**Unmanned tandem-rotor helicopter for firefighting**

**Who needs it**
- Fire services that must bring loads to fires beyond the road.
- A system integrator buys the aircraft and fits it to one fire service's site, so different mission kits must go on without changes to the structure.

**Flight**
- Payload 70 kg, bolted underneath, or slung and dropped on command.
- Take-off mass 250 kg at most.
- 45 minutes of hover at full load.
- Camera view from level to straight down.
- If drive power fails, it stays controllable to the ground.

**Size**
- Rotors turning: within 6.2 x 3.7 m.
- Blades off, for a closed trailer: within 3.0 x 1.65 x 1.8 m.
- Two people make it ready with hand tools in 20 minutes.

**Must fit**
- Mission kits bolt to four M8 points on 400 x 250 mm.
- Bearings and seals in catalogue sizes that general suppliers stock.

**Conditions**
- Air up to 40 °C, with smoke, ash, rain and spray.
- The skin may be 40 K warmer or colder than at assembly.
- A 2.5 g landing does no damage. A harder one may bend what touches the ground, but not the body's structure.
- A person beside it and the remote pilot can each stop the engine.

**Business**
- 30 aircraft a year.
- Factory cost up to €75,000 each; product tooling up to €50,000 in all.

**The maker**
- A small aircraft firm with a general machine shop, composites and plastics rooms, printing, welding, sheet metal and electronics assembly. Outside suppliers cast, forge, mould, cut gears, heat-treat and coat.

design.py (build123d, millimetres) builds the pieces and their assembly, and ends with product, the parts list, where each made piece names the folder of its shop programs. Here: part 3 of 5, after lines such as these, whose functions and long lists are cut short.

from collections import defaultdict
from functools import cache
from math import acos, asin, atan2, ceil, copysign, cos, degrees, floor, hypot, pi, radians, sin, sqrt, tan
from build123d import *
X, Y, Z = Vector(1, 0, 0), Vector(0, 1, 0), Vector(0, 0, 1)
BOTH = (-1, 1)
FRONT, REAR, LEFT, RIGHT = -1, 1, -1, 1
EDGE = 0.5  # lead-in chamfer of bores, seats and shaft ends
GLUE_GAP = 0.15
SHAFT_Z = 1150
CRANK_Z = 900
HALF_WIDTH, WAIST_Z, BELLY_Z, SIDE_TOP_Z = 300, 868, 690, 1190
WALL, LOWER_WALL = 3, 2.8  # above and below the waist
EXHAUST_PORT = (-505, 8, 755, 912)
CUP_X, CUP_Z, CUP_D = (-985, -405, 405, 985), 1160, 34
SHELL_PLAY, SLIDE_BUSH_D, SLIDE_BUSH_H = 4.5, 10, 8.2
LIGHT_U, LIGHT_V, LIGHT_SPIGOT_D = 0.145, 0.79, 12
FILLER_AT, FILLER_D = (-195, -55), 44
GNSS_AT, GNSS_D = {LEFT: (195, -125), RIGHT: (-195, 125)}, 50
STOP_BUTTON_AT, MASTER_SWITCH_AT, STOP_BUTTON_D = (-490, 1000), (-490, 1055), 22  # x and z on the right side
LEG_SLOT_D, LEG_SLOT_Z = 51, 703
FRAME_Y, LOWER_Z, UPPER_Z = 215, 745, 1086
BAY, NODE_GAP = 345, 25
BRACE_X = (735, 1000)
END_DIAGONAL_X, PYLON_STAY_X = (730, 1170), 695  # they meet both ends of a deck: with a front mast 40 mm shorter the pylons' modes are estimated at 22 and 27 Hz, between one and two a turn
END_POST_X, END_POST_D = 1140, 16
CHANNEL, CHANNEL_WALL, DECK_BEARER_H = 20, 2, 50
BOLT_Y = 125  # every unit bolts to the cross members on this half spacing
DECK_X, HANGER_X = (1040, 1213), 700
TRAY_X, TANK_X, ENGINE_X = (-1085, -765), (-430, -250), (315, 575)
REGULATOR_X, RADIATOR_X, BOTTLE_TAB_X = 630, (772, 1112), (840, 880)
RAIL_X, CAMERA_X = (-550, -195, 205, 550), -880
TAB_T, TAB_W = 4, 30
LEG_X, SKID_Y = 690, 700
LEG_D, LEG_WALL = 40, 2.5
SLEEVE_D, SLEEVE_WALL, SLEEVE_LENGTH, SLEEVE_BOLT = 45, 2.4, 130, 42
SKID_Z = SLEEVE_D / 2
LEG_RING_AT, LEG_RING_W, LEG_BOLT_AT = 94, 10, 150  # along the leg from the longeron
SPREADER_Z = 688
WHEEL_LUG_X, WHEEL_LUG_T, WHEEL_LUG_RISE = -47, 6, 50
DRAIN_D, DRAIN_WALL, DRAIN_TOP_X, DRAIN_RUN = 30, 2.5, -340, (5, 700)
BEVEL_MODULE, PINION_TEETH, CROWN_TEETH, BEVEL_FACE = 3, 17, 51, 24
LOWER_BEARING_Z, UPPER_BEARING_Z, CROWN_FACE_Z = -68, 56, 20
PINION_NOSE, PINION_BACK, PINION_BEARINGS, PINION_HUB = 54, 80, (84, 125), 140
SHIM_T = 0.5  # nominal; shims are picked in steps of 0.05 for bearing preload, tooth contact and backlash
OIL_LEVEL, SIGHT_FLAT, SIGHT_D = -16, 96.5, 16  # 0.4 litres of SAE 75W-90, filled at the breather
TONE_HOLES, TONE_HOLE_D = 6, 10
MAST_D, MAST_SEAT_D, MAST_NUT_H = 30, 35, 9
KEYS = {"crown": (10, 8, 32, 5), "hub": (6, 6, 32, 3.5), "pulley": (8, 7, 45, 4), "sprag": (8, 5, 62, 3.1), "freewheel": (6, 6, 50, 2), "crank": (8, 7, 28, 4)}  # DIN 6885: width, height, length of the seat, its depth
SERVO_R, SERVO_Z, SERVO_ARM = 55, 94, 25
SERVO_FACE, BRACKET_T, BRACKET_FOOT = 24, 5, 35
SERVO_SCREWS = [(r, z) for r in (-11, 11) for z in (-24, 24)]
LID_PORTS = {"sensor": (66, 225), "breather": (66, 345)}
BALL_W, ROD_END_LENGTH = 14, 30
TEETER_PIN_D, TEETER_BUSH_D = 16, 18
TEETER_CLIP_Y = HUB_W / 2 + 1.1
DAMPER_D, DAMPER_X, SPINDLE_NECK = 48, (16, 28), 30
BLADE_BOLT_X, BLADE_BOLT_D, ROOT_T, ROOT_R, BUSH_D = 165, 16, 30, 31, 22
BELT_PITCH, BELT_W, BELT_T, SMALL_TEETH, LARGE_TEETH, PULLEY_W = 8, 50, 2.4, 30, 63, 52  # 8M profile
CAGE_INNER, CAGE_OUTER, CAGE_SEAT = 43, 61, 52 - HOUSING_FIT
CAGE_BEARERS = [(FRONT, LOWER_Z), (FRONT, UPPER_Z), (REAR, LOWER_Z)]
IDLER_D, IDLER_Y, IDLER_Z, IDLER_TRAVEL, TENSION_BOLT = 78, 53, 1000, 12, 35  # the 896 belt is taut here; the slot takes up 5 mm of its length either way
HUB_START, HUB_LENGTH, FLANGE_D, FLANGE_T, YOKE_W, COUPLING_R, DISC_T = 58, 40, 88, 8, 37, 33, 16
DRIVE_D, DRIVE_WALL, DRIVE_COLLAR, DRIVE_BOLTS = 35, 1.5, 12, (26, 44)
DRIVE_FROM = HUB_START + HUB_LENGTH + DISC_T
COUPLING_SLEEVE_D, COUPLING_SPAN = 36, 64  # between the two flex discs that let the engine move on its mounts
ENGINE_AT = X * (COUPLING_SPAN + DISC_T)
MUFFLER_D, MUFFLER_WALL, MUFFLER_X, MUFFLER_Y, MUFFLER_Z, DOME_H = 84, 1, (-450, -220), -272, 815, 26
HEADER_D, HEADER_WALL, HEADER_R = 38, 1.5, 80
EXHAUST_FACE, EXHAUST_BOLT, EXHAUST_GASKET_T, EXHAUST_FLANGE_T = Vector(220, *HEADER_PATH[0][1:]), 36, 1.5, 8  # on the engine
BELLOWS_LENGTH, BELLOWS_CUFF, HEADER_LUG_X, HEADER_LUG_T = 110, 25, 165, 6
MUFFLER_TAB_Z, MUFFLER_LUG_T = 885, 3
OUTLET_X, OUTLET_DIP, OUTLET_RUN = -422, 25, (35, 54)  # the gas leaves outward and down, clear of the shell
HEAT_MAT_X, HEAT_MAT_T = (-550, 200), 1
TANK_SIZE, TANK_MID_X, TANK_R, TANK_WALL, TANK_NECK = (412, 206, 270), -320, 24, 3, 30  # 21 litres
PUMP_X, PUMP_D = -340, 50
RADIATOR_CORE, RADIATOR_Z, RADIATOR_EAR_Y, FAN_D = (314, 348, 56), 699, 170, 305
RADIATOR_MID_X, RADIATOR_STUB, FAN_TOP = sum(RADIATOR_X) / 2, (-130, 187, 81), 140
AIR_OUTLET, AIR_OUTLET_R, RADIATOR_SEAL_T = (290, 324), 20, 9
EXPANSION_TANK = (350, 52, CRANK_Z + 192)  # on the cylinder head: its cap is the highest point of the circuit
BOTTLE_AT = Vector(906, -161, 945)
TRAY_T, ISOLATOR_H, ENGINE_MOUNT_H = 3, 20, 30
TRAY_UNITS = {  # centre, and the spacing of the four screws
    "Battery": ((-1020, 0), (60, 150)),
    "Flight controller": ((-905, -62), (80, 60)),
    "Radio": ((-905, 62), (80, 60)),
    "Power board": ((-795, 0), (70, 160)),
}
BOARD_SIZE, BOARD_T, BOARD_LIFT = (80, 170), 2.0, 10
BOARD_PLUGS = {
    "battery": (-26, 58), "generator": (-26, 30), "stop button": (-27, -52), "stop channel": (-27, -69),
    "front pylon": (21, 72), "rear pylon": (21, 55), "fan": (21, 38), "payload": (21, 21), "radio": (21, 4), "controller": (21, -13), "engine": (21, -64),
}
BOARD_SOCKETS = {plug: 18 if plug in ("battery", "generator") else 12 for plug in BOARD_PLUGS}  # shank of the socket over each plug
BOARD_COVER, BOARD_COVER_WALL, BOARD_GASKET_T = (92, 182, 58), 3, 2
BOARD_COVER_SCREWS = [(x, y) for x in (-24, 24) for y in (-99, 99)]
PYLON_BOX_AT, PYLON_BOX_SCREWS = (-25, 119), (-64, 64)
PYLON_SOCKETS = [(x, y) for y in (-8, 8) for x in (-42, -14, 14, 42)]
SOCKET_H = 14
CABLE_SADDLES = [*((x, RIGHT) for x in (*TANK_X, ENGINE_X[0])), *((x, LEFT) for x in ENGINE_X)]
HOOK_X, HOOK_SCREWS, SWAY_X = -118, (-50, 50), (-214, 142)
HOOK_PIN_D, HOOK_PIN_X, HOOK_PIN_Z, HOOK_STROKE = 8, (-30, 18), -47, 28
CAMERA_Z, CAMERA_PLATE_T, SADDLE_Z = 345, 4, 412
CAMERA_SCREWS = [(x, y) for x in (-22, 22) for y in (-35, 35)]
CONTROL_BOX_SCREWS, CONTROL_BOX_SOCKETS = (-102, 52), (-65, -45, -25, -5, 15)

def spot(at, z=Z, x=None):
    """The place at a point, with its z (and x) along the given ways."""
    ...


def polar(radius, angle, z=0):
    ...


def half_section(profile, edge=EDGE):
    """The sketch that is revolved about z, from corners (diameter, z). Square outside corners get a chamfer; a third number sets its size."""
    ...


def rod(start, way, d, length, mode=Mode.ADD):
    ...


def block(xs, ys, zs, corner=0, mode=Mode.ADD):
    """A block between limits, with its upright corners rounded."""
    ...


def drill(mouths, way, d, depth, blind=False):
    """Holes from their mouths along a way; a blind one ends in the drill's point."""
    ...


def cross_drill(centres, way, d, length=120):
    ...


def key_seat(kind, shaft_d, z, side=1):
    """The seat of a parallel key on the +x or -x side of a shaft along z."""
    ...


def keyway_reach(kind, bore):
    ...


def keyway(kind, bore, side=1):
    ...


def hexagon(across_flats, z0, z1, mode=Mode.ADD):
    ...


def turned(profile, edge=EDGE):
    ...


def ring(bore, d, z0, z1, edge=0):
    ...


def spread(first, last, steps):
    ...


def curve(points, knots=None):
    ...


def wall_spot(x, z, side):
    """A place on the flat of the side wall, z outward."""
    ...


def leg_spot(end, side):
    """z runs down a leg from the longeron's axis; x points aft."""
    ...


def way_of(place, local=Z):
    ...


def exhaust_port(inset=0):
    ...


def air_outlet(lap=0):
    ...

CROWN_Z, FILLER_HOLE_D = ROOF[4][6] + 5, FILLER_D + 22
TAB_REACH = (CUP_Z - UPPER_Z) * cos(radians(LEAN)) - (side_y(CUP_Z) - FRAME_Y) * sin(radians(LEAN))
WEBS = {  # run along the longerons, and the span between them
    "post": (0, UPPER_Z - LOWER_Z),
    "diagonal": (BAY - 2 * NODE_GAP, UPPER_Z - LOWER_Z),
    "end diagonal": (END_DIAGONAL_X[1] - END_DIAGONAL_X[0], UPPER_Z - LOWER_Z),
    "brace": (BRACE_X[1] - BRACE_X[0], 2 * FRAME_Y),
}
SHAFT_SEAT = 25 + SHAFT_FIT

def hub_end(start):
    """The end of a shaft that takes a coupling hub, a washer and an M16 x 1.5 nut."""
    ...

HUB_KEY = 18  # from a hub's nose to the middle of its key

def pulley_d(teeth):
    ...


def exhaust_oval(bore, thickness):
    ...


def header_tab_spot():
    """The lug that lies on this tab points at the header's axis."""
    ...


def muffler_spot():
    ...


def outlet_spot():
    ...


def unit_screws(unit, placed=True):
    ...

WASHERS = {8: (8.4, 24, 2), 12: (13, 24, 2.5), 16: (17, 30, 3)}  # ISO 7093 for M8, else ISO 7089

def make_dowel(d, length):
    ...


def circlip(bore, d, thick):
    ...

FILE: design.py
def make_rod_end_ball():
    with BuildPart() as ball:
        Sphere(6.5)
        Cylinder(4.1, BALL_W)
        Cylinder(3.03, BALL_W, mode=Mode.SUBTRACT)
    return ball.part


def make_eye_bolt():
    with BuildPart() as bolt:
        Cylinder(7, 7)
        rod((0, 0, 0), X, 6, 40)
        Cylinder(3.03, 7, mode=Mode.SUBTRACT)
    return bolt.part


def make_mast_nut():
    with BuildPart() as km:
        revolve(half_section([(35, 0), (44, 0), (52, 2.3), (52, MAST_NUT_H), (35, MAST_NUT_H)], 0), Axis.Z)
        with PolarLocations(26, 4):
            Box(4, 5, 2 * MAST_NUT_H, mode=Mode.SUBTRACT)
    return km.part


def lip_seal(bore, d):
    return turned([(bore, 4), (bore + 3, 5), (d - 3, 5), (d - 3, 0), (d, 0), (d, 7), (bore, 7)], 0)


def make_mast_seal():
    return lip_seal(MAST_D, 42)


def make_pinion_seal():
    return lip_seal(35, 47)


def make_pinion_o_ring():
    with BuildPart() as o_ring:
        Torus(29.4, 1)
    return o_ring.part


def make_lid_o_ring():
    with BuildPart() as o_ring:
        Torus(81.4, 1)
    return o_ring.part


def make_grip_seal():
    return turned([(SPINDLE_NECK, 0), (40, 0), (40, 4), (37, 4), (37, 2), (SPINDLE_NECK, 2.5)], 0)


def make_teeter_pin():
    d, groove = TEETER_PIN_D, (TEETER_CLIP_Y - 0.1, TEETER_CLIP_Y + 1)
    half = [(d, groove[0], 0), (15.2, groove[0]), (15.2, groove[1]), (d, groove[1], 0), (d, 37, 1), (0, 37)]
    return turned([(d, -z, *rest) for d, z, *rest in half[::-1]] + half)


def make_teeter_circlip():
    return circlip(15.2, 21, 1)


def make_teeter_bush():
    return turned([(TEETER_PIN_D + 0.04, -11), (TEETER_BUSH_D, -11), (TEETER_BUSH_D, 0), (24, 0), (24, 1), (TEETER_PIN_D + 0.04, 1)], 0)


def make_blade_bolt():
    """ISO 7379 16 x 55: its ground shoulder fills both jaws and the root bush, and the M12 thread lies outside them."""
    shank = BLADE_BOLT_D - 0.04
    with BuildPart() as bolt:
        revolve(half_section([(0, -73), (12, -73, 1), (12, -55), (shank, -55), (shank, 0), (24, 0, 0), (24, 11, 1), (0, 11)]), Axis.Z)
        hexagon(8, 5, 11, Mode.SUBTRACT)
    return bolt.part


def make_shim(bore):
    return ring(bore + 0.1, bore + 10, 0, SHIM_T)


def make_damper():
    return ring(SPINDLE_NECK, DAMPER_D, *DAMPER_X, 2)


def make_hanger_liner():
    return turned([(47, -3.5), (44, -3.5), (44, -8), (55, -8), (55, 8), (44, 8), (44, 3.5), (47, 3.5)], 0)


def screw_in(size, reach, flats, height, tip_d, tip):
    """A fitting with a thread below z = 0, a hexagon, and a round top."""
    with BuildPart() as fitting:
        rod((0, 0, 0), -Z, size, reach)
        hexagon(flats, 0, height)
        revolve(half_section([(0, height), (tip_d, height, 0), (tip_d, tip, min(tip_d / 4, 1)), (0, tip)]), Axis.Z)
    return fitting.part


def make_grease_nipple():
    return screw_in(6, 6, 10, 6, 7, 24)


def make_breather():
    return screw_in(8, 10, 13, 6, 12, 18)


def make_rotor_sensor():
    return screw_in(8, 16.5, 13, 4, 8, 22)


def make_sight_glass():
    return screw_in(SIGHT_D, 9, 22, 6, 15, 8)


def make_drain_plug():
    return screw_in(10, 9, 17, 5, 12, 7)


def bevel_gear(teeth, mate, hand, hub):
    """Apex on the origin, back toward +z; hub: the corners of the blank, from the heel round to the toe."""
    cone, pressure = atan2(teeth, mate), radians(20)
    outer = BEVEL_MODULE * hypot(teeth, mate) / 2
    pitch_r = BEVEL_MODULE * teeth / 2 / cos(cone)

    def point(distance, rise, across=0):
        return Vector(outer * sin(cone) + rise * cos(cone), across, outer * cos(cone) - rise * sin(cone)) * (distance / outer)

    def involute(rise):
        roll = acos(min(pitch_r * cos(pressure) / (pitch_r + rise), 1))
        angle = (pi * BEVEL_MODULE / 4 - 0.1) / pitch_r + tan(pressure) - pressure - tan(roll) + roll
        return (pitch_r + rise) * cos(angle) - pitch_r, (pitch_r + rise) * sin(angle)

    sections = []
    for t in spread(0, 1, 2):
        flanks = [[point(outer - BEVEL_FACE * t, rise, side * across) for rise, across in (involute(BEVEL_MODULE * h) for h in (-1.4, -0.55, 0.2, 1))] for side in BOTH]
        wire = Wire([curve(flanks[0]), Edge.make_line(flanks[0][-1], flanks[1][-1]), curve(flanks[1][::-1]), Edge.make_line(flanks[1][0], flanks[0][0])])
        sections.append(wire.rotate(Axis.Z, (hand * 1.1 * (t - 0.5) + 0.5 * (teeth > mate)) * 360 / teeth))
    tooth = Solid.make_loft(sections)
    root = [point(distance, -1.25 * BEVEL_MODULE) for distance in (outer - BEVEL_FACE - 0.3, outer + 0.3)]
    with BuildPart() as gear:
        revolve(half_section([(2 * p.X, p.Z) for p in root] + hub, 0), Axis.Z)
        with PolarLocations(0, teeth, start_angle=180):
            add(tooth, clean=False)
    return gear.part


def make_pinion():
    """Cut in one with its shank, and lapped with its crown wheel."""
    shoulder = PINION_BEARINGS[0] - SHIM_T
    shank = [(42, PINION_BACK), (35, PINION_BACK), (35, shoulder), (SHAFT_SEAT, shoulder), *hub_end(PINION_HUB), (0, PINION_NOSE), (29, PINION_NOSE)]
    with BuildPart() as pinion:
        add(bevel_gear(PINION_TEETH, CROWN_TEETH, -1, shank))
        key_seat("hub", 22, PINION_HUB + HUB_KEY)
    return pinion.part


def make_crown_wheel():
    """Two keys drive the mast; the rotor sensor counts the holes in its back."""
    back, low, high = 37, CROWN_FACE_Z + SHIM_T, UPPER_BEARING_Z - SHIM_T
    hub = [(146, back), (58, back), (54, 52), (46, high), (MAST_SEAT_D, high), (MAST_SEAT_D, low), (56, low), (62, 27), (98, 27)]
    with BuildPart() as crown:
        add(bevel_gear(CROWN_TEETH, PINION_TEETH, 1, hub))
        for side in BOTH:
            keyway("crown", MAST_SEAT_D, side)
        drill([polar(LID_PORTS["sensor"][0], 360 * k / TONE_HOLES, back) for k in range(TONE_HOLES)], -Z, TONE_HOLE_D, 4)
    return crown.part


def belt_wheels():
    """Centre (y, z) and radius of what the belt's inner face runs round; the idler presses on its back."""
    return [(Vector(0, SHAFT_Z), pulley_d(LARGE_TEETH) / 2), (Vector(0, CRANK_Z), pulley_d(SMALL_TEETH) / 2), (Vector(IDLER_Y, IDLER_Z), -IDLER_D / 2 - BELT_T)]


def make_belt():
    with BuildPart() as belt:  # drawn without its teeth
        with BuildSketch(Plane.YZ):
            for grow, mode in ((BELT_T, Mode.ADD), (0, Mode.SUBTRACT)):
                wheels = [(centre, r + grow) for centre, r in belt_wheels()]
                runs = []
                for (a, ra), (b, rb) in zip(wheels, wheels[1:] + wheels[:1]):
                    out = (b - a).normalized().rotate(Axis.Z, -degrees(acos((ra - rb) / (b - a).length)))
                    runs.append((a + out * ra, b + out * rb))
                with BuildLine():
                    for (start, stop), (following, _) in zip(runs, runs[1:] + runs[:1]):
                        Line(start, stop)
                        TangentArc(stop, following, tangent=stop - start)
                make_face(mode=mode)
        extrude(amount=BELT_W / 2, both=True)
    return belt.part


def make_freewheel():
    """The outer race, with balls and sprags."""
    with BuildPart() as race:
        revolve(half_section([(42, 0.6), (54, 0.6), (54, 0), (62, 0, 0.5), (62, 16, 0.5), (54, 16), (54, 15.4), (42, 15.4), (42, 11), (44, 11), (44, 5), (42, 5)], 0), Axis.Z)
        width, _, _, depth = KEYS["freewheel"]
        block((31 - depth, 32), (-width / 2, width / 2), (0, 16), mode=Mode.SUBTRACT)
    return race.part


def make_freewheel_inner():
    with BuildPart() as race:
        revolve(half_section([(30, 0), (42, 0), (42, 5), (44, 5), (44, 11), (42, 11), (42, 16), (30, 16)], 0), Axis.Z)
        keyway("sprag", 30)
    return race.part


def make_sprag_key():
    """DIN 6885-3 B: low, for the shallow keyway of a CSK 30 PP, and square-ended to fill both races."""
    width, height, length, _ = KEYS["sprag"]
    with BuildPart() as key:
        Box(height, width - 0.02, length - width - 0.2, align=(Align.MIN, Align.CENTER, Align.CENTER))
    return key.part


def make_flex_disc():
    with BuildPart() as disc:
        add(ring(36, FLANGE_D, 0, DISC_T, 2))
        cross_drill([polar(COUPLING_R, 90 * k) for k in range(4)], Z, 8.1)
    return disc.part


def bobbin(d, height):
    with BuildPart() as mount:
        revolve(half_section([(0, -12), (8, -12), (8, 0), (d, 0), (d, 2), (d - 4, height / 2), (d, height - 2), (d, height), (0, height)], 0), Axis.Z)
        drill([(0, 0, height)], -Z, 8, 11)
    return mount.part


def make_engine_mount():
    return bobbin(40, ENGINE_MOUNT_H)


def make_isolator():
    return bobbin(25, ISOLATOR_H)


def make_board_spacer():
    with BuildPart() as spacer:
        hexagon(5.5, 0, BOARD_LIFT)
        cross_drill([(0, 0, 0)], Z, 3)
    return spacer.part


# ---------------------------------------------------------------- bought units

FLOOR_Z = LOWER_Z + CHANNEL / 2
ENGINE_FOOT_Z = FLOOR_Z + ENGINE_MOUNT_H
CYLINDER_X, CRANK_NOSE_X, CRANKCASE_X = (300, 400), 135, 190
CRANK_KEY_D, CRANK_KEY_X = 28, CRANK_NOSE_X + 20  # the middle of the taper
THROTTLE = Vector(350, 108, CRANK_Z + 30)
PLUG_WAY, PLUG_CAP = Vector(0, sin(radians(40)), cos(radians(40))), 38  # the plugs lean toward the door, clear of the drive shaft
EXHAUST_BOLTS = [EXHAUST_FACE + Z * way * EXHAUST_BOLT for way in BOTH]


def make_engine():
    """A water-cooled two-stroke twin with starter, generator and water pump"""
    crank = Z * CRANK_Z
    with BuildPart() as engine:
        rod(crank + X * CRANKCASE_X, X, 84, 45)
        rod(crank + X * 232, X, 150, 240)
        rod(crank + X * 472, X, 176, 58)  # generator
        rod(crank + X * 530, X, 70, 22)  # water pump
        block((236, 466), (-84, 84), (CRANK_Z - 9, CRANK_Z + 9), 10)
        block((244, 456), (-62, 62), (CRANK_Z + 20, CRANK_Z + 84), 30)
        for x in CYLINDER_X:
            rod((x, 0, CRANK_Z + 84), Z, 116, 84)
            rod((x, 6, CRANK_Z + 184), PLUG_WAY, 20, PLUG_CAP)
            rod((x, -40, CRANK_Z + 118), (0, -132, -68), 40, 142)  # exhaust branch
        block((238, 462), (-64, 64), (CRANK_Z + 166, CRANK_Z + 192), 44)
        for x in CYLINDER_X:
            for k in range(4):
                rod(polar(46, 45 + 90 * k, CRANK_Z + 192) + X * x, Z, 13, 7)
        rod((455, 0, CRANK_Z + 179), X, 20, 35)  # thermostat outlet
        drill([EXPANSION_TANK], -Z, 16, 14)
        rod(EXHAUST_FACE, X, 47, 210)
        with BuildSketch(Plane(EXHAUST_FACE, x_dir=Z, z_dir=X)):
            SlotOverall(2 * EXHAUST_BOLT + 22, 54)
        extrude(amount=16)
        drill([EXHAUST_FACE], X, HEADER_D - 2 * HEADER_WALL, 30)
        drill(EXHAUST_BOLTS, X, 8, 16)
        rod(crank + Vector(345, 92, -52), X, 62, 135)  # starter
        rod(THROTTLE - Y * 50, Y, 52, 80)
        rod(THROTTLE + Y * 30, Y, 100, 52)  # air filter
        block((THROTTLE.X - 34, THROTTLE.X + 34), (THROTTLE.Y - 12, THROTTLE.Y + 12), (THROTTLE.Z + 18, THROTTLE.Z + 32), 4)
        drill([THROTTLE - Y * 28], Y, 40, 120)
        drill([THROTTLE - Z * 24], Z, 8.1, 60)
        drill([THROTTLE + Vector(way * 27, 0, 32) for way in BOTH], -Z, 4, 10)
        for x in (foot - ENGINE_AT.X for foot in ENGINE_X):
            block((x - 20, x + 20), (-BOLT_Y - 20, BOLT_Y + 20), (ENGINE_FOOT_Z, ENGINE_FOOT_Z + 10), 14)
            block((x - 2, x + 14), (-50, 50), (ENGINE_FOOT_Z + 10, CRANK_Z - 40))
            drill([(x, side * BOLT_Y, ENGINE_FOOT_Z) for side in BOTH], Z, 9, 10)
        drill([crank + X * CRANKCASE_X], X, 30.1, 60)
    return engine.part


def make_expansion_tank():
    with BuildPart() as tank:
        add(screw_in(16, 12, 22, 10, 18, 24))
        revolve(half_section([(0, 22), (48, 22, 6), (48, 84, 4), (36, 84), (36, 98), (50, 98), (50, 108, 3), (0, 108)]), Axis.Z)
        rod((0, 0, 91), X, 8, 32)  # overflow
    return tank.part


def make_exhaust_gasket():
    return exhaust_oval(HEADER_D - 2 * HEADER_WALL, EXHAUST_GASKET_T)


def make_exhaust_bellows():
    """Lets the engine shake on its mounts; its band clamp squeezes the cuff onto the header."""
    bore, cuff = HEADER_D - 2 * HEADER_WALL, BELLOWS_LENGTH - BELLOWS_CUFF
    folds = [corner for z in range(26, cuff - 8, 6) for corner in ((HEADER_D, z), (50, z + 1.5), (50, z + 3.5), (HEADER_D, z + 5))]
    ends = [(HEADER_D, cuff - 3), (HEADER_D + 3, cuff - 1), (HEADER_D + 3, BELLOWS_LENGTH), (HEADER_D, BELLOWS_LENGTH), (HEADER_D, cuff), (bore, cuff)]
    with BuildPart() as bellows:
        revolve(half_section([(bore, EXHAUST_GASKET_T), (HEADER_D, EXHAUST_GASKET_T), *folds, *ends], 0), Axis.Z)
        add(ring(HEADER_D + 3, HEADER_D + 5, cuff + 2, BELLOWS_LENGTH - 2))
        rod((-HEADER_D / 2 - 8, -16, cuff + BELLOWS_CUFF / 2), Y, 12, 32)
    return bellows.part


def make_crankshaft():
    with BuildPart() as shaft:
        revolve(half_section([(0, CRANK_NOSE_X), (26, CRANK_NOSE_X), (30, CRANK_NOSE_X + 40), (30, CRANKCASE_X + 59.9), (0, CRANKCASE_X + 59.9)]), Axis.Z)  # 1:10 taper
        drill([Z * CRANK_NOSE_X], Z, 8, 24)
        key_seat("crank", CRANK_KEY_D, CRANK_KEY_X)
    return shaft.part


def make_clutch():
    """The hub with its shoes, drawn engaged."""
    with BuildPart() as clutch:
        nose = CRANK_NOSE_X
        revolve(half_section([(8.5, nose - 7), (36, nose - 7), (36, nose), (128, nose), (128, nose + 40), (30, nose + 40), (26, nose), (26, nose - 1), (8.5, nose - 1)]), Axis.Z)
        half = KEYS["crank"][0] / 2
        block((0, keyway_reach("crank", CRANK_KEY_D)), (-half, half), (nose + 4, nose + 40), mode=Mode.SUBTRACT)
    return clutch.part


def make_clutch_drum():
    face, nose = DRIVE_FROM, CRANK_NOSE_X
    with BuildPart() as drum:
        outside = [(22, face), (FLANGE_D, face), (FLANGE_D, face + 14), (136, face + 14, 4), (136, nose + 40, 2)]
        revolve(half_section([*outside, (128, nose + 40), (128, nose - 1), (36.1, nose - 1), (36.1, nose - 7.1), (22, nose - 7.1)]), Axis.Z)
        drill([polar(COUPLING_R, a, face) for a in (0, 180)], Z, 8, 14)
        drill([polar(COUPLING_R, a, face) for a in (90, 270)], Z, 16, 12)
    return drum.part


def make_throttle_spindle():
    with BuildPart() as spindle:
        rod((0, 0, -23.9), Z, 8, 55.9)
        rod((0, -0.75, 0), Y, 39.4, 1.5)
        block((-1.5, 1.5), (-5, 5), (27, 32), mode=Mode.SUBTRACT)
    return spindle.part


def make_throttle_servo():
    with BuildPart() as case:
        block((-20, 20), (-10, 10), (0, 38), 2)
        block((-33, 33), (-10, 10), (0, 3), 3)
        drill([(way * 27, 0, 0) for way in BOTH], Z, 4.5, 3)
        drill([(0, 0, 0)], Z, 8.1, 8)
    return case.part


def make_throttle_servo_shaft():
    with BuildPart() as shaft:
        rod((0, 0, 0), Z, 8, 7.9)
        block((-1.5, 1.5), (-3.4, 3.4), (-4.5, 0))
    return shaft.part


SERVO_SOCKET = Vector(7, SERVO_FACE + 62, -38)


def make_servo():
    with BuildPart() as case:
        with Locations((0, SERVO_FACE + 35, 0)):
            Box(32, 70, 64)
        fillet(case.edges().filter_by(Axis.Y), 3)
        rod(SERVO_SOCKET, Z, 12, 8)
        drill([(0, SERVO_FACE, 0)], Y, 10.1, 10)
        drill([(r, SERVO_FACE, z) for r, z in SERVO_SCREWS], Y, 4, 9)
    return case.part


def make_servo_arm():
    with BuildPart() as arm:
        with BuildSketch(Plane((0, BALL_W / 2, 0), x_dir=X, z_dir=Y)):
            with Locations((SERVO_ARM / 2, 0)):
                SlotCenterToCenter(SERVO_ARM, 14)
        extrude(amount=8)
        rod((0, BALL_W / 2 + 8, 0), Y, 10, SERVO_FACE + 1.9 - BALL_W / 2)
        cross_drill([(SERVO_ARM, 0, 0)], Y, 6)
    return arm.part


def make_radiator():
    """Lies on z = 0 between its two tanks; the shrouded fan on top blows down through the whole core"""
    (length, width, depth), (stub_x, stub_y, stub_top) = RADIATOR_CORE, RADIATOR_STUB
    ear_x, ear_top = RADIATOR_X[1] - RADIATOR_MID_X, LOWER_Z - CHANNEL / 2 - RADIATOR_Z
    with BuildPart() as radiator:
        block((-length / 2, length / 2), (-width / 2, width / 2), (0, depth + 20))
        with BuildSketch():
            with GridLocations(16, 0, 18, 1):
                Rectangle(11, AIR_OUTLET[1] - 2 * AIR_OUTLET_R)
        extrude(amount=depth, mode=Mode.SUBTRACT)
        block((3 - length / 2, length / 2 - 3), (3 - width / 2, width / 2 - 3), (depth, depth + 17), mode=Mode.SUBTRACT)
        rod(Z * (depth + 20), Z, FAN_D + 7, 36)
        with BuildSketch(Plane.XY.offset(depth)):
            Circle(FAN_D / 2)
        extrude(amount=44, mode=Mode.SUBTRACT)
        with BuildSketch(Plane.XY.offset(depth + 44)):
            Circle(FAN_D / 2)
            Circle(55, mode=Mode.SUBTRACT)
            with PolarLocations(104, 7):
                Rectangle(110, 30, mode=Mode.SUBTRACT)
        extrude(amount=12, mode=Mode.SUBTRACT)
        rod(Z * (depth + 56), Z, 100, FAN_TOP - depth - 56)
        for side in BOTH:
            block((-length / 2, length / 2), sorted((side * width / 2, side * (FRAME_Y - 15))), (0, depth))
            rod((stub_x, side * stub_y, depth), Z, 20, stub_top - depth)
            for end in BOTH:
                block(sorted((end * (length / 2 - 6), end * (ear_x + 10))), (side * RADIATOR_EAR_Y - 14, side * RADIATOR_EAR_Y + 14), (ear_top - 4, ear_top), 5)
                drill([(end * ear_x, side * RADIATOR_EAR_Y, ear_top)], -Z, 9, 4)
    return radiator.part


def make_radiator_seal():
    """Shuts the gap between core and belly, so that no hot air comes back; the core squeezes it by 31%."""
    with BuildPart() as seal:
        for lap, mode in ((11, Mode.ADD), (1, Mode.SUBTRACT)):
            extrude(air_outlet(lap), RADIATOR_SEAL_T, mode=mode)
    return seal.part

def make_coolant_bottle():
    """Takes the expansion tank's overflow and gives it back; its level shows through the grille."""
    ear_y, screw_z = TAB_T / 2 - FRAME_Y, UPPER_Z - TAB_REACH
    with BuildPart() as bottle:
        with Locations(BOTTLE_AT):
            Box(68, 84, 130)
        fillet(bottle.edges(), 22)
        rod(BOTTLE_AT + (8, 0, 58), Z, 30, 20)
        block((BOTTLE_TAB_X[0] - 12, BOTTLE_TAB_X[1] + 12), (ear_y, ear_y + 3), (screw_z - 24, screw_z + 10))
        block((BOTTLE_TAB_X[1] - 2, BOTTLE_TAB_X[1] + 12), (ear_y, BOTTLE_AT.Y), (screw_z - 24, screw_z - 15))
        drill([(x, ear_y, screw_z) for x in BOTTLE_TAB_X], Y, 6.6, 3)
    return bottle.part


ENGINE_SOCKETS = [(x, z) for z in (20, 46) for x in (25, 45, 65, 85, 105)]


def make_engine_controller():
    with BuildPart() as box:
        block((-14, 14), (-BOLT_Y - 14, BOLT_Y + 14), (0, 4), 6)
        block((-12, 120), (-108, 40), (0, 72), 8)
        with Locations(*[(54, -94 + 15 * k, 72) for k in range(9)]):
            Box(140, 8, 20, mode=Mode.SUBTRACT)
        for x, z in ENGINE_SOCKETS:
            rod((x, 40, z), Y, 15, SOCKET_H)
        rod((50, -108, 30), -Y, 15, SOCKET_H)
        drill([(0, side * BOLT_Y, 0) for side in BOTH], Z, 9, 4)
    return box.part


UNIT_TOPS = {  # height, and the sockets on the lid
    "Battery": (130, [(20, 60), (-15, 60), (-15, 25), (20, -70)]),
    "Flight controller": (45, [*((x, y) for y in (-12, 12) for x in (-33, -11, 11, 33)), (-33, -32)]),
    "Radio": (35, [(-33, -12), (-11, -12), (11, -12), (33, -12), (33, 12)]),
}


def tray_unit(unit):
    along, across = TRAY_UNITS[unit][1]
    height, sockets = UNIT_TOPS[unit]
    with BuildPart() as box:
        block((-along / 2 - 12, along / 2 + 12), (-across / 2 - 12, across / 2 + 12), (0, height), 6)
        for x, y in sockets:
            rod((x, y, height), Z, 15, SOCKET_H)
        drill(unit_screws(unit, placed=False), Z, 4, 9)
    return box.part


PYLON_BOX_H = 20


def make_pylon_box():
    with BuildPart() as box:
        block((-72, 72), (-18, 18), (0, 4), 6)
        block((-56, 56), (-18, 18), (0, PYLON_BOX_H), 3)
        for x, y in PYLON_SOCKETS:
            rod((x, y, PYLON_BOX_H), Z, 13, SOCKET_H)
        drill([(x, 0, 0) for x in PYLON_BOX_SCREWS], Z, 4.5, 4)
    return box.part


def make_socket(d):
    return turned([(0, -9), (d, -9), (d, 0), (d + 3, 0), (d + 3, SOCKET_H), (0, SOCKET_H)])


def make_battery():
    return tray_unit("Battery")


def make_flight_controller():
    return tray_unit("Flight controller")


def make_radio():
    return tray_unit("Radio")


def make_fuel_pump():
    with BuildPart() as pump:
        revolve(half_section([(0, -258), (40, -258), (40, -150), (14, -150), (14, -12), (PUMP_D - 1, -12), (PUMP_D + 1.4, -TANK_WALL - 0.3), (PUMP_D, -TANK_WALL - 0.3), (PUMP_D, 0), (72, 0), (72, 5), (44, 5), (44, 26), (0, 26)]), Axis.Z)
    return pump.part


FILLER_HOSE_Z = (FLOOR_Z + TANK_SIZE[2] + 2, 1296)


def heat_mat(wall, zs):
    """Lines the shell's waist about the exhaust port and beside the header, and is folded round the port's cut edge."""

    def band(radius):
        with BuildSketch(Plane.YZ.offset(HEAT_MAT_X[0])) as section:
            with Locations((0, WAIST_Z)):
                Circle(radius)
                Circle(HALF_WIDTH - wall - GLUE_GAP - HEAT_MAT_T, mode=Mode.SUBTRACT)
            with Locations((-HALF_WIDTH, sum(zs) / 2)):
                Rectangle(HALF_WIDTH, zs[1] - zs[0], mode=Mode.INTERSECT)
        return section.sketch

    with BuildPart() as mat:
        extrude(band(HALF_WIDTH), HEAT_MAT_X[1] - HEAT_MAT_X[0])
        extrude(exhaust_port(GLUE_GAP), 400, dir=-Y, mode=Mode.INTERSECT)
        extrude(band(HALF_WIDTH - wall - GLUE_GAP), HEAT_MAT_X[1] - HEAT_MAT_X[0])
        extrude(exhaust_port(GLUE_GAP + HEAT_MAT_T), 400, dir=-Y, mode=Mode.SUBTRACT)
    return mat.part


def make_upper_heat_mat():
    return heat_mat(WALL, (WAIST_Z + 1, EXHAUST_PORT[3] + 12))


def make_lower_heat_mat():
    return heat_mat(LOWER_WALL, (EXHAUST_PORT[2] - 15, WAIST_Z - 1))


def make_cable_saddle():
    with BuildPart() as saddle:
        block((-8, 8), (-28, 28), (0, 21), 2)
        block((-8, 8), (-23, 23), (0, 18), mode=Mode.SUBTRACT)
    return saddle.part


LEG_SLOT_HALF = sqrt(LEG_SLOT_D**2 / 4 - (LEG_SLOT_Z - BELLY_Z) ** 2)


def make_grommet_strip():
    """Covers the edge of a leg slot where cables pass it."""
    with BuildPart() as strip:
        block((-6, 1.4), (-84, 84), (-1.3, LOWER_WALL + 1.3))
        block((-6, 0.1), (-84, 84), (-0.1, LOWER_WALL + 0.1), mode=Mode.SUBTRACT)
    return strip.part


def make_master_switch():
    with BuildPart() as switch:
        add(turned([(0, -45), (20, -45), (20, -16), (STOP_BUTTON_D, -16), (STOP_BUTTON_D, 0), (30, 0), (30, 8), (22, 8), (22, 20), (0, 20)]))
        block((-1, 1), (-4, 4), (12, 20), mode=Mode.SUBTRACT)
    return switch.part


def make_filler_hose():
    return ring(FILLER_D - 1, FILLER_D + 8, *FILLER_HOSE_Z)


def make_hose_clip():
    with BuildPart() as clip:
        add(ring(FILLER_D + 8, FILLER_D + 9.6, 0, 12))
        rod((-10, -FILLER_D / 2 - 8.4, 6), X, 8, 20)
    return clip.part


FILLER_THREAD = 52


def make_filler_neck():
    return turned([(36, 1270), (FILLER_D, 1270), (FILLER_D, 1298), (FILLER_D + 16, 1302), (FILLER_D + 16, CROWN_Z + 2), (FILLER_THREAD, CROWN_Z + 2), (FILLER_THREAD, CROWN_Z - 16), (36, CROWN_Z - 20)])


def make_filler_grommet():
    """Seals the neck in the roof; the neck draws out of it upward, and frees the panel."""
    bore, lip, low = FILLER_D + 16, FILLER_HOLE_D + 8, CROWN_Z - 7.4
    return turned([(bore, low - 2), (lip, low - 2), (lip, low), (FILLER_HOLE_D, low), (FILLER_HOLE_D, CROWN_Z - 0.6), (lip, CROWN_Z - 0.6), (lip, CROWN_Z + 1.5), (bore, CROWN_Z + 1.5)], 0)


def make_filler_cap():
    top = CROWN_Z + 2
    return turned([(0, top - 14), (FILLER_THREAD, top - 14), (FILLER_THREAD, top), (108, top), (108, top + 13, 5), (70, top + 21), (0, top + 21)])


def make_gnss_antenna():
    return turned([(0, -22), (GNSS_D, -22), (GNSS_D, 0), (58, 0), (58, 13, 4), (0, 13)])


def make_stop_button():
    return turned([(0, -45), (20, -45), (20, -16), (STOP_BUTTON_D, -16), (STOP_BUTTON_D, 0), (30, 0), (30, 8), (18, 8), (18, 14), (40, 14), (40, 26, 5), (0, 26)])


def make_panel_nut():
    return ring(STOP_BUTTON_D, 30, -WALL - 7, -WALL, EDGE)


def make_navigation_light():
    """A teardrop that points along x."""
    with BuildPart() as light:
        with BuildSketch():
            with BuildLine():
                Spline((-42, 0), (-18, 21), (20, 16), (54, 0), tangents=((0, 1), (1, -1)))
                Line((54, 0), (-42, 0))
            make_face()
        revolve(axis=Axis.X, revolution_arc=180)
        rod((0, 0, 0), -Z, LIGHT_SPIGOT_D, 10)
    return light.part


def leg_antenna(d, length):
    """Lies along a leg, on its own band clamp."""
    with BuildPart() as antenna:
        add(ring(LEG_D, LEG_D + 4, 0, 14))
        with Locations((LEG_D / 2 + d / 2 + 0.5, 0, 0)):
            add(turned([(0, -6), (d, -6), (d, length), (0, length)], 3))
    return antenna.part


def make_command_antenna():
    return leg_antenna(18, 120)


def make_video_antenna():
    return leg_antenna(26, 180)


TIE_RUN = DRAIN_RUN[1] - 24


def make_cable_tie():
    pipe = Vector((DRAIN_TOP_X + LEG_X) * (DRAIN_RUN[1] - TIE_RUN) / (DRAIN_RUN[1] - DRAIN_RUN[0]), -(LEG_D + DRAIN_D) / 2)
    with BuildPart() as tie:
        with BuildSketch():
            for width, mode in ((LEG_D + 2.6, Mode.ADD), (LEG_D, Mode.SUBTRACT)):
                SlotCenterPoint(pipe * 0.455, pipe * 0.91, width, mode=mode)
        extrude(amount=2.4, both=True)
    return tie.part


def make_cargo_hook():
    """The load's ring hangs on a pin between two cheeks; the actuator draws the pin back."""
    back = HOOK_PIN_X[0] - HOOK_STROKE
    with BuildPart() as hook:
        block((-66, 66), (-14, 14), (-30, 0), 5)
        rod((-30, 14, -16), Y, 26, 30)
        for way in BOTH:
            block(sorted((way * 10, way * 22)), (-9, 9), (HOOK_PIN_Z - 11, -30), 3)
        rod((back - 4, 0, HOOK_PIN_Z), X, 17, -back - 16)
        drill([(back, 0, HOOK_PIN_Z)], X, HOOK_PIN_D + 0.1, HOOK_PIN_X[1] - back)
        drill([(x, 0, 0) for x in HOOK_SCREWS], -Z, 8, 14)
    return hook.part


def make_hook_pin():
    return make_dowel(HOOK_PIN_D, HOOK_PIN_X[1] - HOOK_PIN_X[0])


def make_sway_pad():
    return turned([(0, 15), (12, 15), (12, -44), (24, -44), (62, -60), (62, -66), (0, -66)])


def make_payload_controller():
    with BuildPart() as box:
        block((-16, 16), (CONTROL_BOX_SCREWS[0] - 9, CONTROL_BOX_SCREWS[1] + 9), (-6, 0), 5)
        block((-55, 55), (CONTROL_BOX_SCREWS[0] + 12, CONTROL_BOX_SCREWS[1] - 12), (-100, 0), 12)
        for y in CONTROL_BOX_SOCKETS:
            rod((55, y, -45), X, 13, SOCKET_H)
        drill([(0, y, 0) for y in CONTROL_BOX_SCREWS], -Z, 5.5, 6)
        drill([(0, -45, -100)], Z, 8, 14)
    return box.part


def make_radar_altimeter():
    return turned([(0, 12), (8, 12), (8, 0), (30, 0), (30, -22), (96, -22, 8), (96, -84, 8), (60, -84), (40, -100), (0, -104)])


def make_camera_yoke():
    top = SADDLE_Z - CAMERA_Z
    with BuildPart() as yoke:
        add(turned([(0, 95), (92, 95, 3), (92, 195, 16), (0, 195)]), rotation=(-90, 0, 0))
        block((-30, 30), (-52, 60), (top - 9, top), 6)
        with BuildSketch(Plane.YZ):
            Polygon((56, top), (56, top - 9), (97, top - 9), (97, 30), (140, 30), (112, top), align=None)
        extrude(amount=22, both=True)
        drill([(0, 95, 0)], Y, 30.1, 20)
        drill([(x, y, top) for x, y in CAMERA_SCREWS], -Z, 5, 9)
    return yoke.part


def make_camera():
    with BuildPart() as camera:
        add(turned([(0, -165), (72, -165, 6), (72, -80), (108, -80, 8), (108, 93, 4), (30, 93), (30, 114.9), (0, 114.9)]), rotation=(-90, 0, 0))
        block((-48, 42), (-72, 86), (-76, -20), 14)
        for y, d, length in ((-28, 62, 105), (48, 42, 80)):
            rod((0, y, -8), -X, d, length)
            drill([(-length, y, -8)], X, d - 8, 6)
    return camera.part


# ---------------------------------------------------------------- layout, in the order of assembly

AIRFRAME = "airframe"
NAME = {FRONT: "Front", REAR: "Rear"}
places = defaultdict(list)
bodies = defaultdict(list, {AIRFRAME: []})
joins, joints, loops, couples, stops, drives, bends, order = [], [], [], [], [], [], [], []


def copy_of(piece, place, body=AIRFRAME, **joined):
    """Places a copy; each keyword names a join and the copies that it is made with."""
    places[piece].append(place)
    name = f"{piece}-{len(places[piece])}"
    bodies[body].append(name)
    for how, others in joined.items():
        joins.extend([name, other, how] for other in ([others] if isinstance(others, str) else others))
    return name


def put(steps, copies, way=None, travel=60, **more):
    step = {"put": [copies] if isinstance(copies, str) else list(copies), **more}
    if way is not None:
        step.update({"from": way, "travel": travel})
    steps.append(step)
    return copies


def aside(steps, name):
    steps.append({"group": name, "steps": []})
    return steps[-1]["steps"]


def slide_on(steps, piece, place, body=AIRFRAME, travel=60, **joined):
    """A copy that comes along its own z; with a negative travel, from below."""
    return put(steps, copy_of(piece, place, body, **joined), way_of(place) * copysign(1, travel), abs(travel))


def fasten(steps, piece, spots, body=AIRFRAME):
    size, _, length = piece.partition(" M")[2].partition("x")
    length = float(length) if "screw" in piece else max(15, 1.6 * float(size or 0))
    return put(steps, [copy_of(piece, place, body) for place in spots], way_of(spots[0]), length + 3)


def bolt_through(steps, screw, nut_piece, spots, grip, body=AIRFRAME):
    """Bolts and nuts about the middles of what they clamp."""
    fasten(steps, screw, [place * Pos(0, 0, grip / 2) for place in spots], body)
    fasten(steps, nut_piece, [place * FLIP * Pos(0, 0, grip / 2) for place in spots], body)


def bearing(steps, number, place, inner_body, outer_body, travel, shaft=(), housing=(), how="press"):
    rings = [copy_of(f"Bearing {number} inner", place, inner_body, **{how: shaft}), copy_of(f"Bearing {number} outer", place, outer_body, **{how: housing})]
    return put(steps, rings, way_of(place) * copysign(1, travel), abs(travel))


def key(steps, kind, shaft_d, place, body):
    depth = KEYS[kind][3]
    path = [way_of(place, X) * (depth + 0.5), way_of(place) * 50] if kind == "hub" else [way_of(place, X) * 12]
    return put(steps, copy_of(f"{kind.capitalize()} key", place * Pos(shaft_d / 2 - depth, 0, 0), body), path=path)


def joint(name, kind, on, moves, at, axis, **more):
    joints.append({"name": name, "type": kind, "on": on, "moves": moves, "at": at, "axis": axis, **more})


FLIP = Rot(180, 0, 0)
TO_X, TO_Y = Rot(0, 90, 0), Rot(-90, 0, 0)


def build_frame():
    lower, upper, tabs = {}, {}, []
    for side, word in ((LEFT, "left"), (RIGHT, "right")):
        steps, y = aside(order, f"{word} truss"), side * FRAME_Y
        lower[side] = put(steps, copy_of("Lower longeron", spot((0, y, LOWER_Z), X)))
        upper[side] = copy_of("Upper longeron", spot((0, y, UPPER_Z), X))
        chords = [lower[side], upper[side]]
        posts = [copy_of("Post", Pos(end * BAY, y, LOWER_Z), weld=chords) for end in BOTH]
        end_posts = {end: copy_of("End post", spot((end * END_POST_X, y, LOWER_Z), Z, X * end), weld=lower[side]) for end in BOTH}
        diagonals = []
        for end in BOTH:
            for piece, x, way in (("Diagonal", NODE_GAP, end), ("Diagonal", LEG_X - NODE_GAP, -end), ("Diagonal", PYLON_STAY_X, end), ("End diagonal", END_DIAGONAL_X[0], end)):
                run, span = WEBS[piece.lower()]
                place = spot((end * x, y, LOWER_Z), (way * run, 0, span), (way * span, 0, -run))
                diagonals.append(copy_of(piece, place, weld=chords + [end_posts[end]] * (piece == "End diagonal")))
        put(steps, [*posts, *end_posts.values()], Z, 30)
        put(steps, diagonals, Z, 30)
        put(steps, upper[side], Z, 30)
        for x in CUP_X:
            out = way_of(wall_spot(x, CUP_Z, side))
            place = spot((x, y, UPPER_Z), -out, X.cross(out) * side)
            tabs.append((put(steps, copy_of("Shell tab", place, weld=upper[side]), Z, 20), place))
        if side == LEFT:
            place = spot((-BAY, y, MUFFLER_TAB_Z), X, -Y)
            tabs.append((put(steps, copy_of("Muffler tab", place, weld=posts[0]), -Y, 20), place))
            for place in (header_tab_spot(), *(spot((x, y, UPPER_Z), -Y, -Z) for x in BOTTLE_TAB_X)):
                tabs.append((put(steps, copy_of("Shell tab", place, weld=upper[side]), way_of(place, X), 5), place))
    put(order, "@left truss")
    stations = [("Cross member", x, LOWER_Z, -Z) for x in (*TRAY_X, *TANK_X, *ENGINE_X, REGULATOR_X)] + [("Cross member", x, LOWER_Z, Z) for x in (CAMERA_X, *RAIL_X)]
    stations += [("Cross member", end * HANGER_X, UPPER_Z, -Z) for end in BOTH] + [("Deck bearer", end * x, UPPER_Z, -Z) for end in BOTH for x in DECK_X]
    stations += [("Radiator bearer", x, LOWER_Z, Z) for x in RADIATOR_X]
    chords = {LOWER_Z: list(lower.values()), UPPER_Z: list(upper.values())}
    members = [(copy_of(piece, spot((x, 0, z), opening, Y), weld=chords[z]), spot((x, 0, z), opening, Y)) for piece, x, z, opening in stations]
    bearers = [copy_of("Cage bearer", spot((end * (CAGE_OUTER + CHANNEL / 2), 0, z), X * end, Y), weld=chords[z]) for end, z in CAGE_BEARERS]
    run, span = WEBS["brace"]
    braces = [copy_of("Top brace", spot((end * BRACE_X[0], -FRAME_Y, UPPER_Z), (end * run, span, 0), (end * span, -run, 0)), weld=chords[UPPER_Z]) for end in BOTH]
    struts = [copy_of("Leg strut", spot((end * LEG_X, 0, LOWER_Z), Y, X), weld=chords[LOWER_Z]) for end in BOTH]
    put(order, [name for name, _ in members] + bearers + braces + struts, Y, 30)
    put(order, "@right truss", Y, 30)
    for end in BOTH:
        sockets = [slide_on(order, "Leg socket", leg_spot(end, side), weld=lower[side]) for side in BOTH]
        put(order, copy_of("Spreader", spot((end * LEG_X, 0, SPREADER_Z), Y, -Z), weld=sockets), -Z, 130)
    for name, place in members:
        holes = (BOLT_Y, RADIATOR_EAR_Y) if name.startswith("Radiator") else (BOLT_Y,)
        put(order, [copy_of("Clinch nut M8", place * Pos(side * x, 0, CHANNEL_WALL - CHANNEL / 2), press=name) for side in BOTH for x in holes], way_of(place), 55)
    for x, side in CABLE_SADDLES:
        slide_on(order, "Cable saddle", Pos(x, side * 174, FLOOR_Z), travel=25, glue=next(name for name, place in members if round(place.position.X) == x))
    for name, place in tabs:
        slide_on(order, "Clinch nut M6", place * Pos(TAB_REACH, 0, TAB_T / 2), travel=10, press=name)


ANTENNAS = {"Command antenna": 337, "Video antenna": 482}  # along the left front leg
ANTENNA_ANGLE = 115


def build_landing_gear():
    for side, word in ((LEFT, "left"), (RIGHT, "right")):
        sleeves = {end: spot((end * LEG_X, side * SKID_Y, SKID_Z), X, Z) for end in BOTH}
        for end in BOTH:
            steps, leg_place = aside(order, f"{word} {NAME[end].lower()} leg"), leg_spot(end, side)
            sleeve = put(steps, copy_of("Skid sleeve", sleeves[end]))
            leg = slide_on(steps, "Leg", leg_place, travel=-40, weld=sleeve)
            if end == REAR:
                foot = Vector(LEG_X + WHEEL_LUG_X, side * SKID_Y, SKID_Z)
                lug = put(steps, copy_of("Wheel lug", spot(foot + Y * WHEEL_LUG_T / 2, -Y, X), weld=sleeve), -X, 40)
                put(steps, copy_of("Wheel socket", spot(foot + Z * WHEEL_LUG_RISE, Y), weld=lug), Z, 30)
            elif side == LEFT:
                for piece, run in reversed(ANTENNAS.items()):
                    slide_on(steps, piece, leg_place * Pos(0, 0, run) * Rot(0, 0, ANTENNA_ANGLE), travel=-run - 100, clamp=leg)
        steps = aside(order, f"{word} gear")
        put(steps, copy_of("Skid", sleeves[FRONT]))
        put(steps, f"@{word} rear leg", X, 360)
        put(steps, f"@{word} front leg", -X, 100)
        put(steps, copy_of("Skid tip", Pos(sleeves[FRONT].position)), -X, 100)
        bolts = [spot((end * LEG_X + way * SLEEVE_BOLT, side * SKID_Y, SKID_Z), Y * side) for end in BOTH for way in BOTH]
        bolt_through(steps, "Button screw M6x55", "Lock nut M6", bolts, SLEEVE_D)
        down = way_of(leg_spot(FRONT, side))
        put(order, [copy_of("Leg ring", leg_spot(end, side)) for end in BOTH], down, 110)
        put(order, f"@{word} gear", down, 110)
        bolt_through(order, "Button screw M6x50", "Lock nut M6", [leg_spot(end, side) * Pos(0, 0, LEG_BOLT_AT) * TO_X for end in BOTH], LEG_D)


def coupling_hub(steps, place, body):
    """Key, hub, washer and nut on a shaft's end; place is the hub's nose."""
    key(steps, "hub", 22, place * Pos(0, 0, HUB_KEY), body)
    slide_on(steps, "Coupling hub", place, body)
    fasten(steps, "Washer M16", [place * Pos(0, 0, HUB_LENGTH)], body)
    fasten(steps, "Thin nut M16x1.5", [place * Pos(0, 0, HUB_LENGTH + WASHERS[16][2])], body)


def disc_screws(steps, face, body):
    """Two screws through a flex disc into the flange whose face is given."""
    fasten(steps, "Cap screw M8x25", [face * Pos(way * COUPLING_R, 0, DISC_T) for way in BOTH], body)


def build_belt_stage():
    top, low, idler = (spot((0, y, z), X, Z) for y, z in ((0, SHAFT_Z), (0, CRANK_Z), (IDLER_Y, IDLER_Z)))
    ends = {FRONT: FLIP, REAR: Location()}
    outers = defaultdict(list)

    steps = aside(order, "freewheel")
    large = put(steps, copy_of("Large pulley", top, "pulley"))
    for turn in ends.values():
        seat = top * turn * Pos(0, 0, 11)
        races = put(steps, [copy_of("Freewheel inner", seat, "shaft"), copy_of("Freewheel", seat, "pulley", press=large)], way_of(seat))
    slide_on(steps, "Freewheel key", top * Pos(31 - KEYS["freewheel"][3], 0, 0), "pulley", glue=large)
    steps = aside(order, "centre shaft")
    shaft = put(steps, copy_of("Centre shaft", top, "shaft"))
    key(steps, "sprag", 30, top, "shaft")
    put(steps, "@freewheel", X, 150)
    for end, turn in ends.items():
        slide_on(steps, "Pulley spacer", top * turn, "shaft", 100)
        outers[end].append(bearing(steps, "6205", top * turn * Pos(0, 0, CAGE_INNER), "shaft", AIRFRAME, 80, shaft)[1])

    steps = aside(order, "input shaft")
    shaft = put(steps, copy_of("Input shaft", low, "input"))
    outers[FRONT].append(bearing(steps, "6205", low * FLIP * Pos(0, 0, CAGE_INNER), "input", AIRFRAME, -180, shaft)[1])
    slide_on(steps, "Pulley spacer", low * FLIP, "input", -170)
    slide_on(steps, "Pulley flange", low * FLIP * Pos(0, 0, PULLEY_W / 2), "input", -150)
    key(steps, "pulley", 25, low, "input")
    small = slide_on(steps, "Small pulley", low, "input", 150)
    slide_on(steps, "Pulley flange", low * Pos(0, 0, PULLEY_W / 2), "input", 100)
    slide_on(steps, "Pulley spacer", low, "input", 100)
    outers[REAR].append(bearing(steps, "6205", low * Pos(0, 0, CAGE_INNER), "input", AIRFRAME, 80, shaft)[1])

    steps = aside(order, "idler")
    put(steps, copy_of("Idler axle", idler))
    inner, outer = bearing(steps, "6201", idler * FLIP * Pos(0, 0, 18), AIRFRAME, "idler", 70)
    roller = slide_on(steps, "Idler roller", idler, "idler", 120, press=outer)
    bearing(steps, "6201", idler * Pos(0, 0, 18), AIRFRAME, "idler", 70, housing=roller)
    for turn in ends.values():
        slide_on(steps, "Idler spacer", idler * turn)

    steps = aside(order, "belt cage")
    corners = [(side * BOLT_Y, z) for side in BOTH for z in (LOWER_Z, UPPER_Z)]
    plates = {end: copy_of("Cage plate", spot(X * end * CAGE_INNER, X * end, Y * end), press=outers[end]) for end in BOTH}
    put(steps, plates[FRONT])
    for name in ("@centre shaft", "@input shaft", "@idler"):
        put(steps, name, X, 130)
    belt = put(steps, copy_of("Belt", Location()), in_place="wound")  # endless: it is looped over both pulleys before the rear plate goes on
    put(steps, plates[REAR], X, 80)
    for end, turn in ends.items():
        fasten(steps, "Washer M12", [idler * turn * Pos(0, 0, CAGE_OUTER)])
        fasten(steps, "Lock nut M12", [idler * turn * Pos(0, 0, CAGE_OUTER + WASHERS[12][2])])
        coupling_hub(steps, top * turn * Pos(0, 0, HUB_START), "shaft")
        tensioner, axis = aside(steps, f"{NAME[end].lower()} tensioner"), spot((end * (CAGE_INNER + CAGE_OUTER) / 2, IDLER_Y, IDLER_Z), Y)
        put(tensioner, copy_of("Tension bolt", axis * Pos(0, 0, 6 + TENSION_BOLT)))
        slide_on(tensioner, "Thin nut M6", axis * Pos(0, 0, 32), travel=-32)
        put(steps, f"@{NAME[end].lower()} tensioner", Y, 30)
    put(order, "@belt cage", path=[Z * 30, X * 20, Z * 450])
    for z, way in ((LOWER_Z, -Z), (UPPER_Z, Z)):
        put(order, [copy_of("Cage spacer", spot((0, side * BOLT_Y, z), X)) for side in BOTH], way, 80)
    for end in BOTH:
        for y, z in corners:
            slide_on(order, "Cap screw M8x35", spot((end * (CAGE_OUTER + CHANNEL_WALL * ((end, z) in CAGE_BEARERS)), y, z), X * end), travel=56)
    coupling_hub(order, low * Pos(0, 0, HUB_START), "input")
    disc_flange(order, "Coupling sleeve", spot((DRIVE_FROM, 0, CRANK_Z), X, Y))
    disc_screws(order, low * Pos(0, 0, HUB_START + HUB_LENGTH), "input")

    joint("input shaft", "hinge", AIRFRAME, "input", low.position, X)
    joint("large pulley", "hinge", AIRFRAME, "pulley", top.position, X)
    joint("drive shafts", "hinge", AIRFRAME, "shaft", top.position, X)
    joint("idler", "hinge", AIRFRAME, "idler", idler.position, X)
    couples.append({"follows": "large pulley", "drive": "input shaft", "between": [large, small], "belt": belt})
    couples.append({"follows": "drive shafts", "drive": "large pulley", "ratio": 1, "between": races, "friction": True})  # the sprags grip
    couples.append({"follows": "idler", "drive": "input shaft", "between": [roller, small], "belt": belt, "crossed": True})  # it runs on the belt's back


def disc_flange(steps, piece, place):
    """A flange of the engine's coupling, with its flex disc screwed on beforehand."""
    own = aside(steps, f"engine {piece.lower()}")
    put(own, copy_of(piece, place, "input"))
    slide_on(own, "Flex disc", place * FLIP, "input")
    disc_screws(own, place * FLIP, "input")
    put(steps, f"@engine {piece.lower()}", way_of(place), 30)


def build_engine():
    origin, throttle = Pos(ENGINE_AT), Pos(ENGINE_AT + THROTTLE)
    crank = origin * spot(Z * CRANK_Z, X, Y)
    feet = [(x, side * BOLT_Y) for x in ENGINE_X for side in BOTH]
    put(order, [copy_of("Engine mount", Pos(x, y, FLOOR_Z)) for x, y in feet], Z, 30)
    steps = aside(order, "power unit")
    engine, shaft, _ = put(steps, [copy_of("Engine", origin), copy_of("Crankshaft", crank, "crank"), copy_of("Throttle spindle", throttle, "throttle")])
    key(steps, "crank", CRANK_KEY_D, crank * Pos(0, 0, CRANK_KEY_X), "crank")
    clutch = put(steps, [copy_of("Clutch drum", crank, "input"), copy_of("Clutch", crank, "crank")], -X, 70)
    fasten(steps, "Cap screw M8x25", [crank * Pos(0, 0, CRANK_NOSE_X - 7) * FLIP], "crank")
    flange = spot((DRIVE_FROM + COUPLING_SPAN, 0, CRANK_Z), -X, Z)
    disc_flange(steps, "Shaft end", flange)
    disc_screws(steps, crank * Pos(0, 0, DRIVE_FROM) * FLIP, "input")
    pad = throttle * Pos(0, 0, 32)
    servo = put(steps, [copy_of("Throttle servo", pad), copy_of("Throttle servo shaft", pad, "throttle")], Z, 30)
    fasten(steps, "Cap screw M4x10", [pad * Pos(way * 27, 0, 3) for way in BOTH])
    fasten(steps, "Expansion tank", [origin * Pos(EXPANSION_TANK)])
    put(order, "@power unit", path=[X * 48, Z * 420])
    fasten(order, "Cap screw M8x20", [Pos(x, y, ENGINE_FOOT_Z + 10) for x, y in feet])
    for z, angle in zip(DRIVE_BOLTS, (45, 225)):
        bolt_through(order, "Cap screw M6x45", "Lock nut M6", [flange * spot(Z * z, polar(1, angle))], COUPLING_SLEEVE_D, "input")
    joint("engine", "hinge", AIRFRAME, "crank", crank.position, X)
    joint("throttle", "hinge", AIRFRAME, "throttle", throttle.position, Z, range=[0, 80])
    couples.insert(0, {"follows": "input shaft", "drive": "engine", "ratio": 1, "between": clutch, "friction": True})  # above 2800 rpm
    drives.append({"joint": "engine", "by": [engine, shaft], "rated": 65, "peak": 70, "speed": 6300 * 6})
    drives.append({"joint": "throttle", "by": servo, "rated": 1.5, "peak": 3, "speed": 400})


def build_exhaust():
    port = spot(ENGINE_AT + EXHAUST_FACE, -X, Z)
    steps = aside(order, "exhaust joint")
    flange = put(steps, copy_of("Exhaust flange", port * Pos(0, 0, EXHAUST_GASKET_T)))
    bellows = slide_on(steps, "Exhaust bellows", port, travel=20, weld=flange)
    slide_on(order, "Exhaust gasket", port, travel=10)
    put(order, "@exhaust joint", -X, 10)
    fasten(order, "Cap screw M8x25", [port * Pos(way * EXHAUST_BOLT, 0, EXHAUST_GASKET_T + EXHAUST_FLANGE_T) for way in BOTH])

    steps, line = aside(order, "exhaust"), muffler_spot()
    shell = put(steps, copy_of("Muffler shell", line))
    slide_on(steps, "Muffler baffle", line * Pos(0, 0, OUTLET_X + 30), travel=-70, weld=shell)
    slide_on(steps, "Muffler baffle", line * Pos(0, 0, MUFFLER_X[1] - 12), travel=30, weld=shell)
    slide_on(steps, "Muffler cap", line * Pos(0, 0, MUFFLER_X[0] - DOME_H), travel=-30, weld=shell)
    slide_on(steps, "Tailpipe", line * outlet_spot(), travel=20, weld=shell)
    inlet = slide_on(steps, "Muffler dome", line * Pos(0, 0, MUFFLER_X[1] + DOME_H) * FLIP, travel=-30, weld=shell)
    header = put(steps, copy_of("Header", Location(), weld=inlet, clamp=bellows), X, 30)
    put(steps, copy_of("Muffler lug", line * Pos(0, 0, -BAY - TAB_T / 2 - MUFFLER_LUG_T), weld=shell), Z, 30)
    hanger = header_tab_spot() * Pos(TAB_REACH, 0, -TAB_T / 2) * FLIP
    put(steps, copy_of("Header lug", hanger, weld=header), -way_of(hanger, X), 20)
    put(order, "@exhaust", path=[-X * 72, -Y * 200])
    fasten(order, "Cap screw M6x12", [spot((-BAY - TAB_T / 2 - MUFFLER_LUG_T, -FRAME_Y - TAB_REACH, MUFFLER_TAB_Z), -X)])
    sliding_screws([hanger])


def sliding_screws(tab_faces):
    """Each screw clamps a bush on its tab, and leaves the slotted piece under the bush's flange free to grow with heat."""
    fasten(order, "Slide bush", tab_faces)
    fasten(order, "Cap screw M6x20", [face * Pos(0, 0, SLIDE_BUSH_H) for face in tab_faces])


TRAY_Z = FLOOR_Z + ISOLATOR_H + TRAY_T


def cover_board(steps, place, tray):
    own = aside(steps, "board cover")
    cover = put(own, copy_of("Board cover", place))
    for plug, d in BOARD_SOCKETS.items():
        slide_on(own, f"Socket {d}", place * Pos(*BOARD_PLUGS[plug], BOARD_COVER[2]), travel=15, glue=cover)  # potted
    slide_on(steps, "Board gasket", place, glue=tray)
    put(steps, "@board cover", Z, 60)
    bolt_through(steps, "Cap screw M4x20", "Lock nut M4", [place * Pos(x, y, (8 - TRAY_T) / 2) for x, y in BOARD_COVER_SCREWS], 8 + TRAY_T)
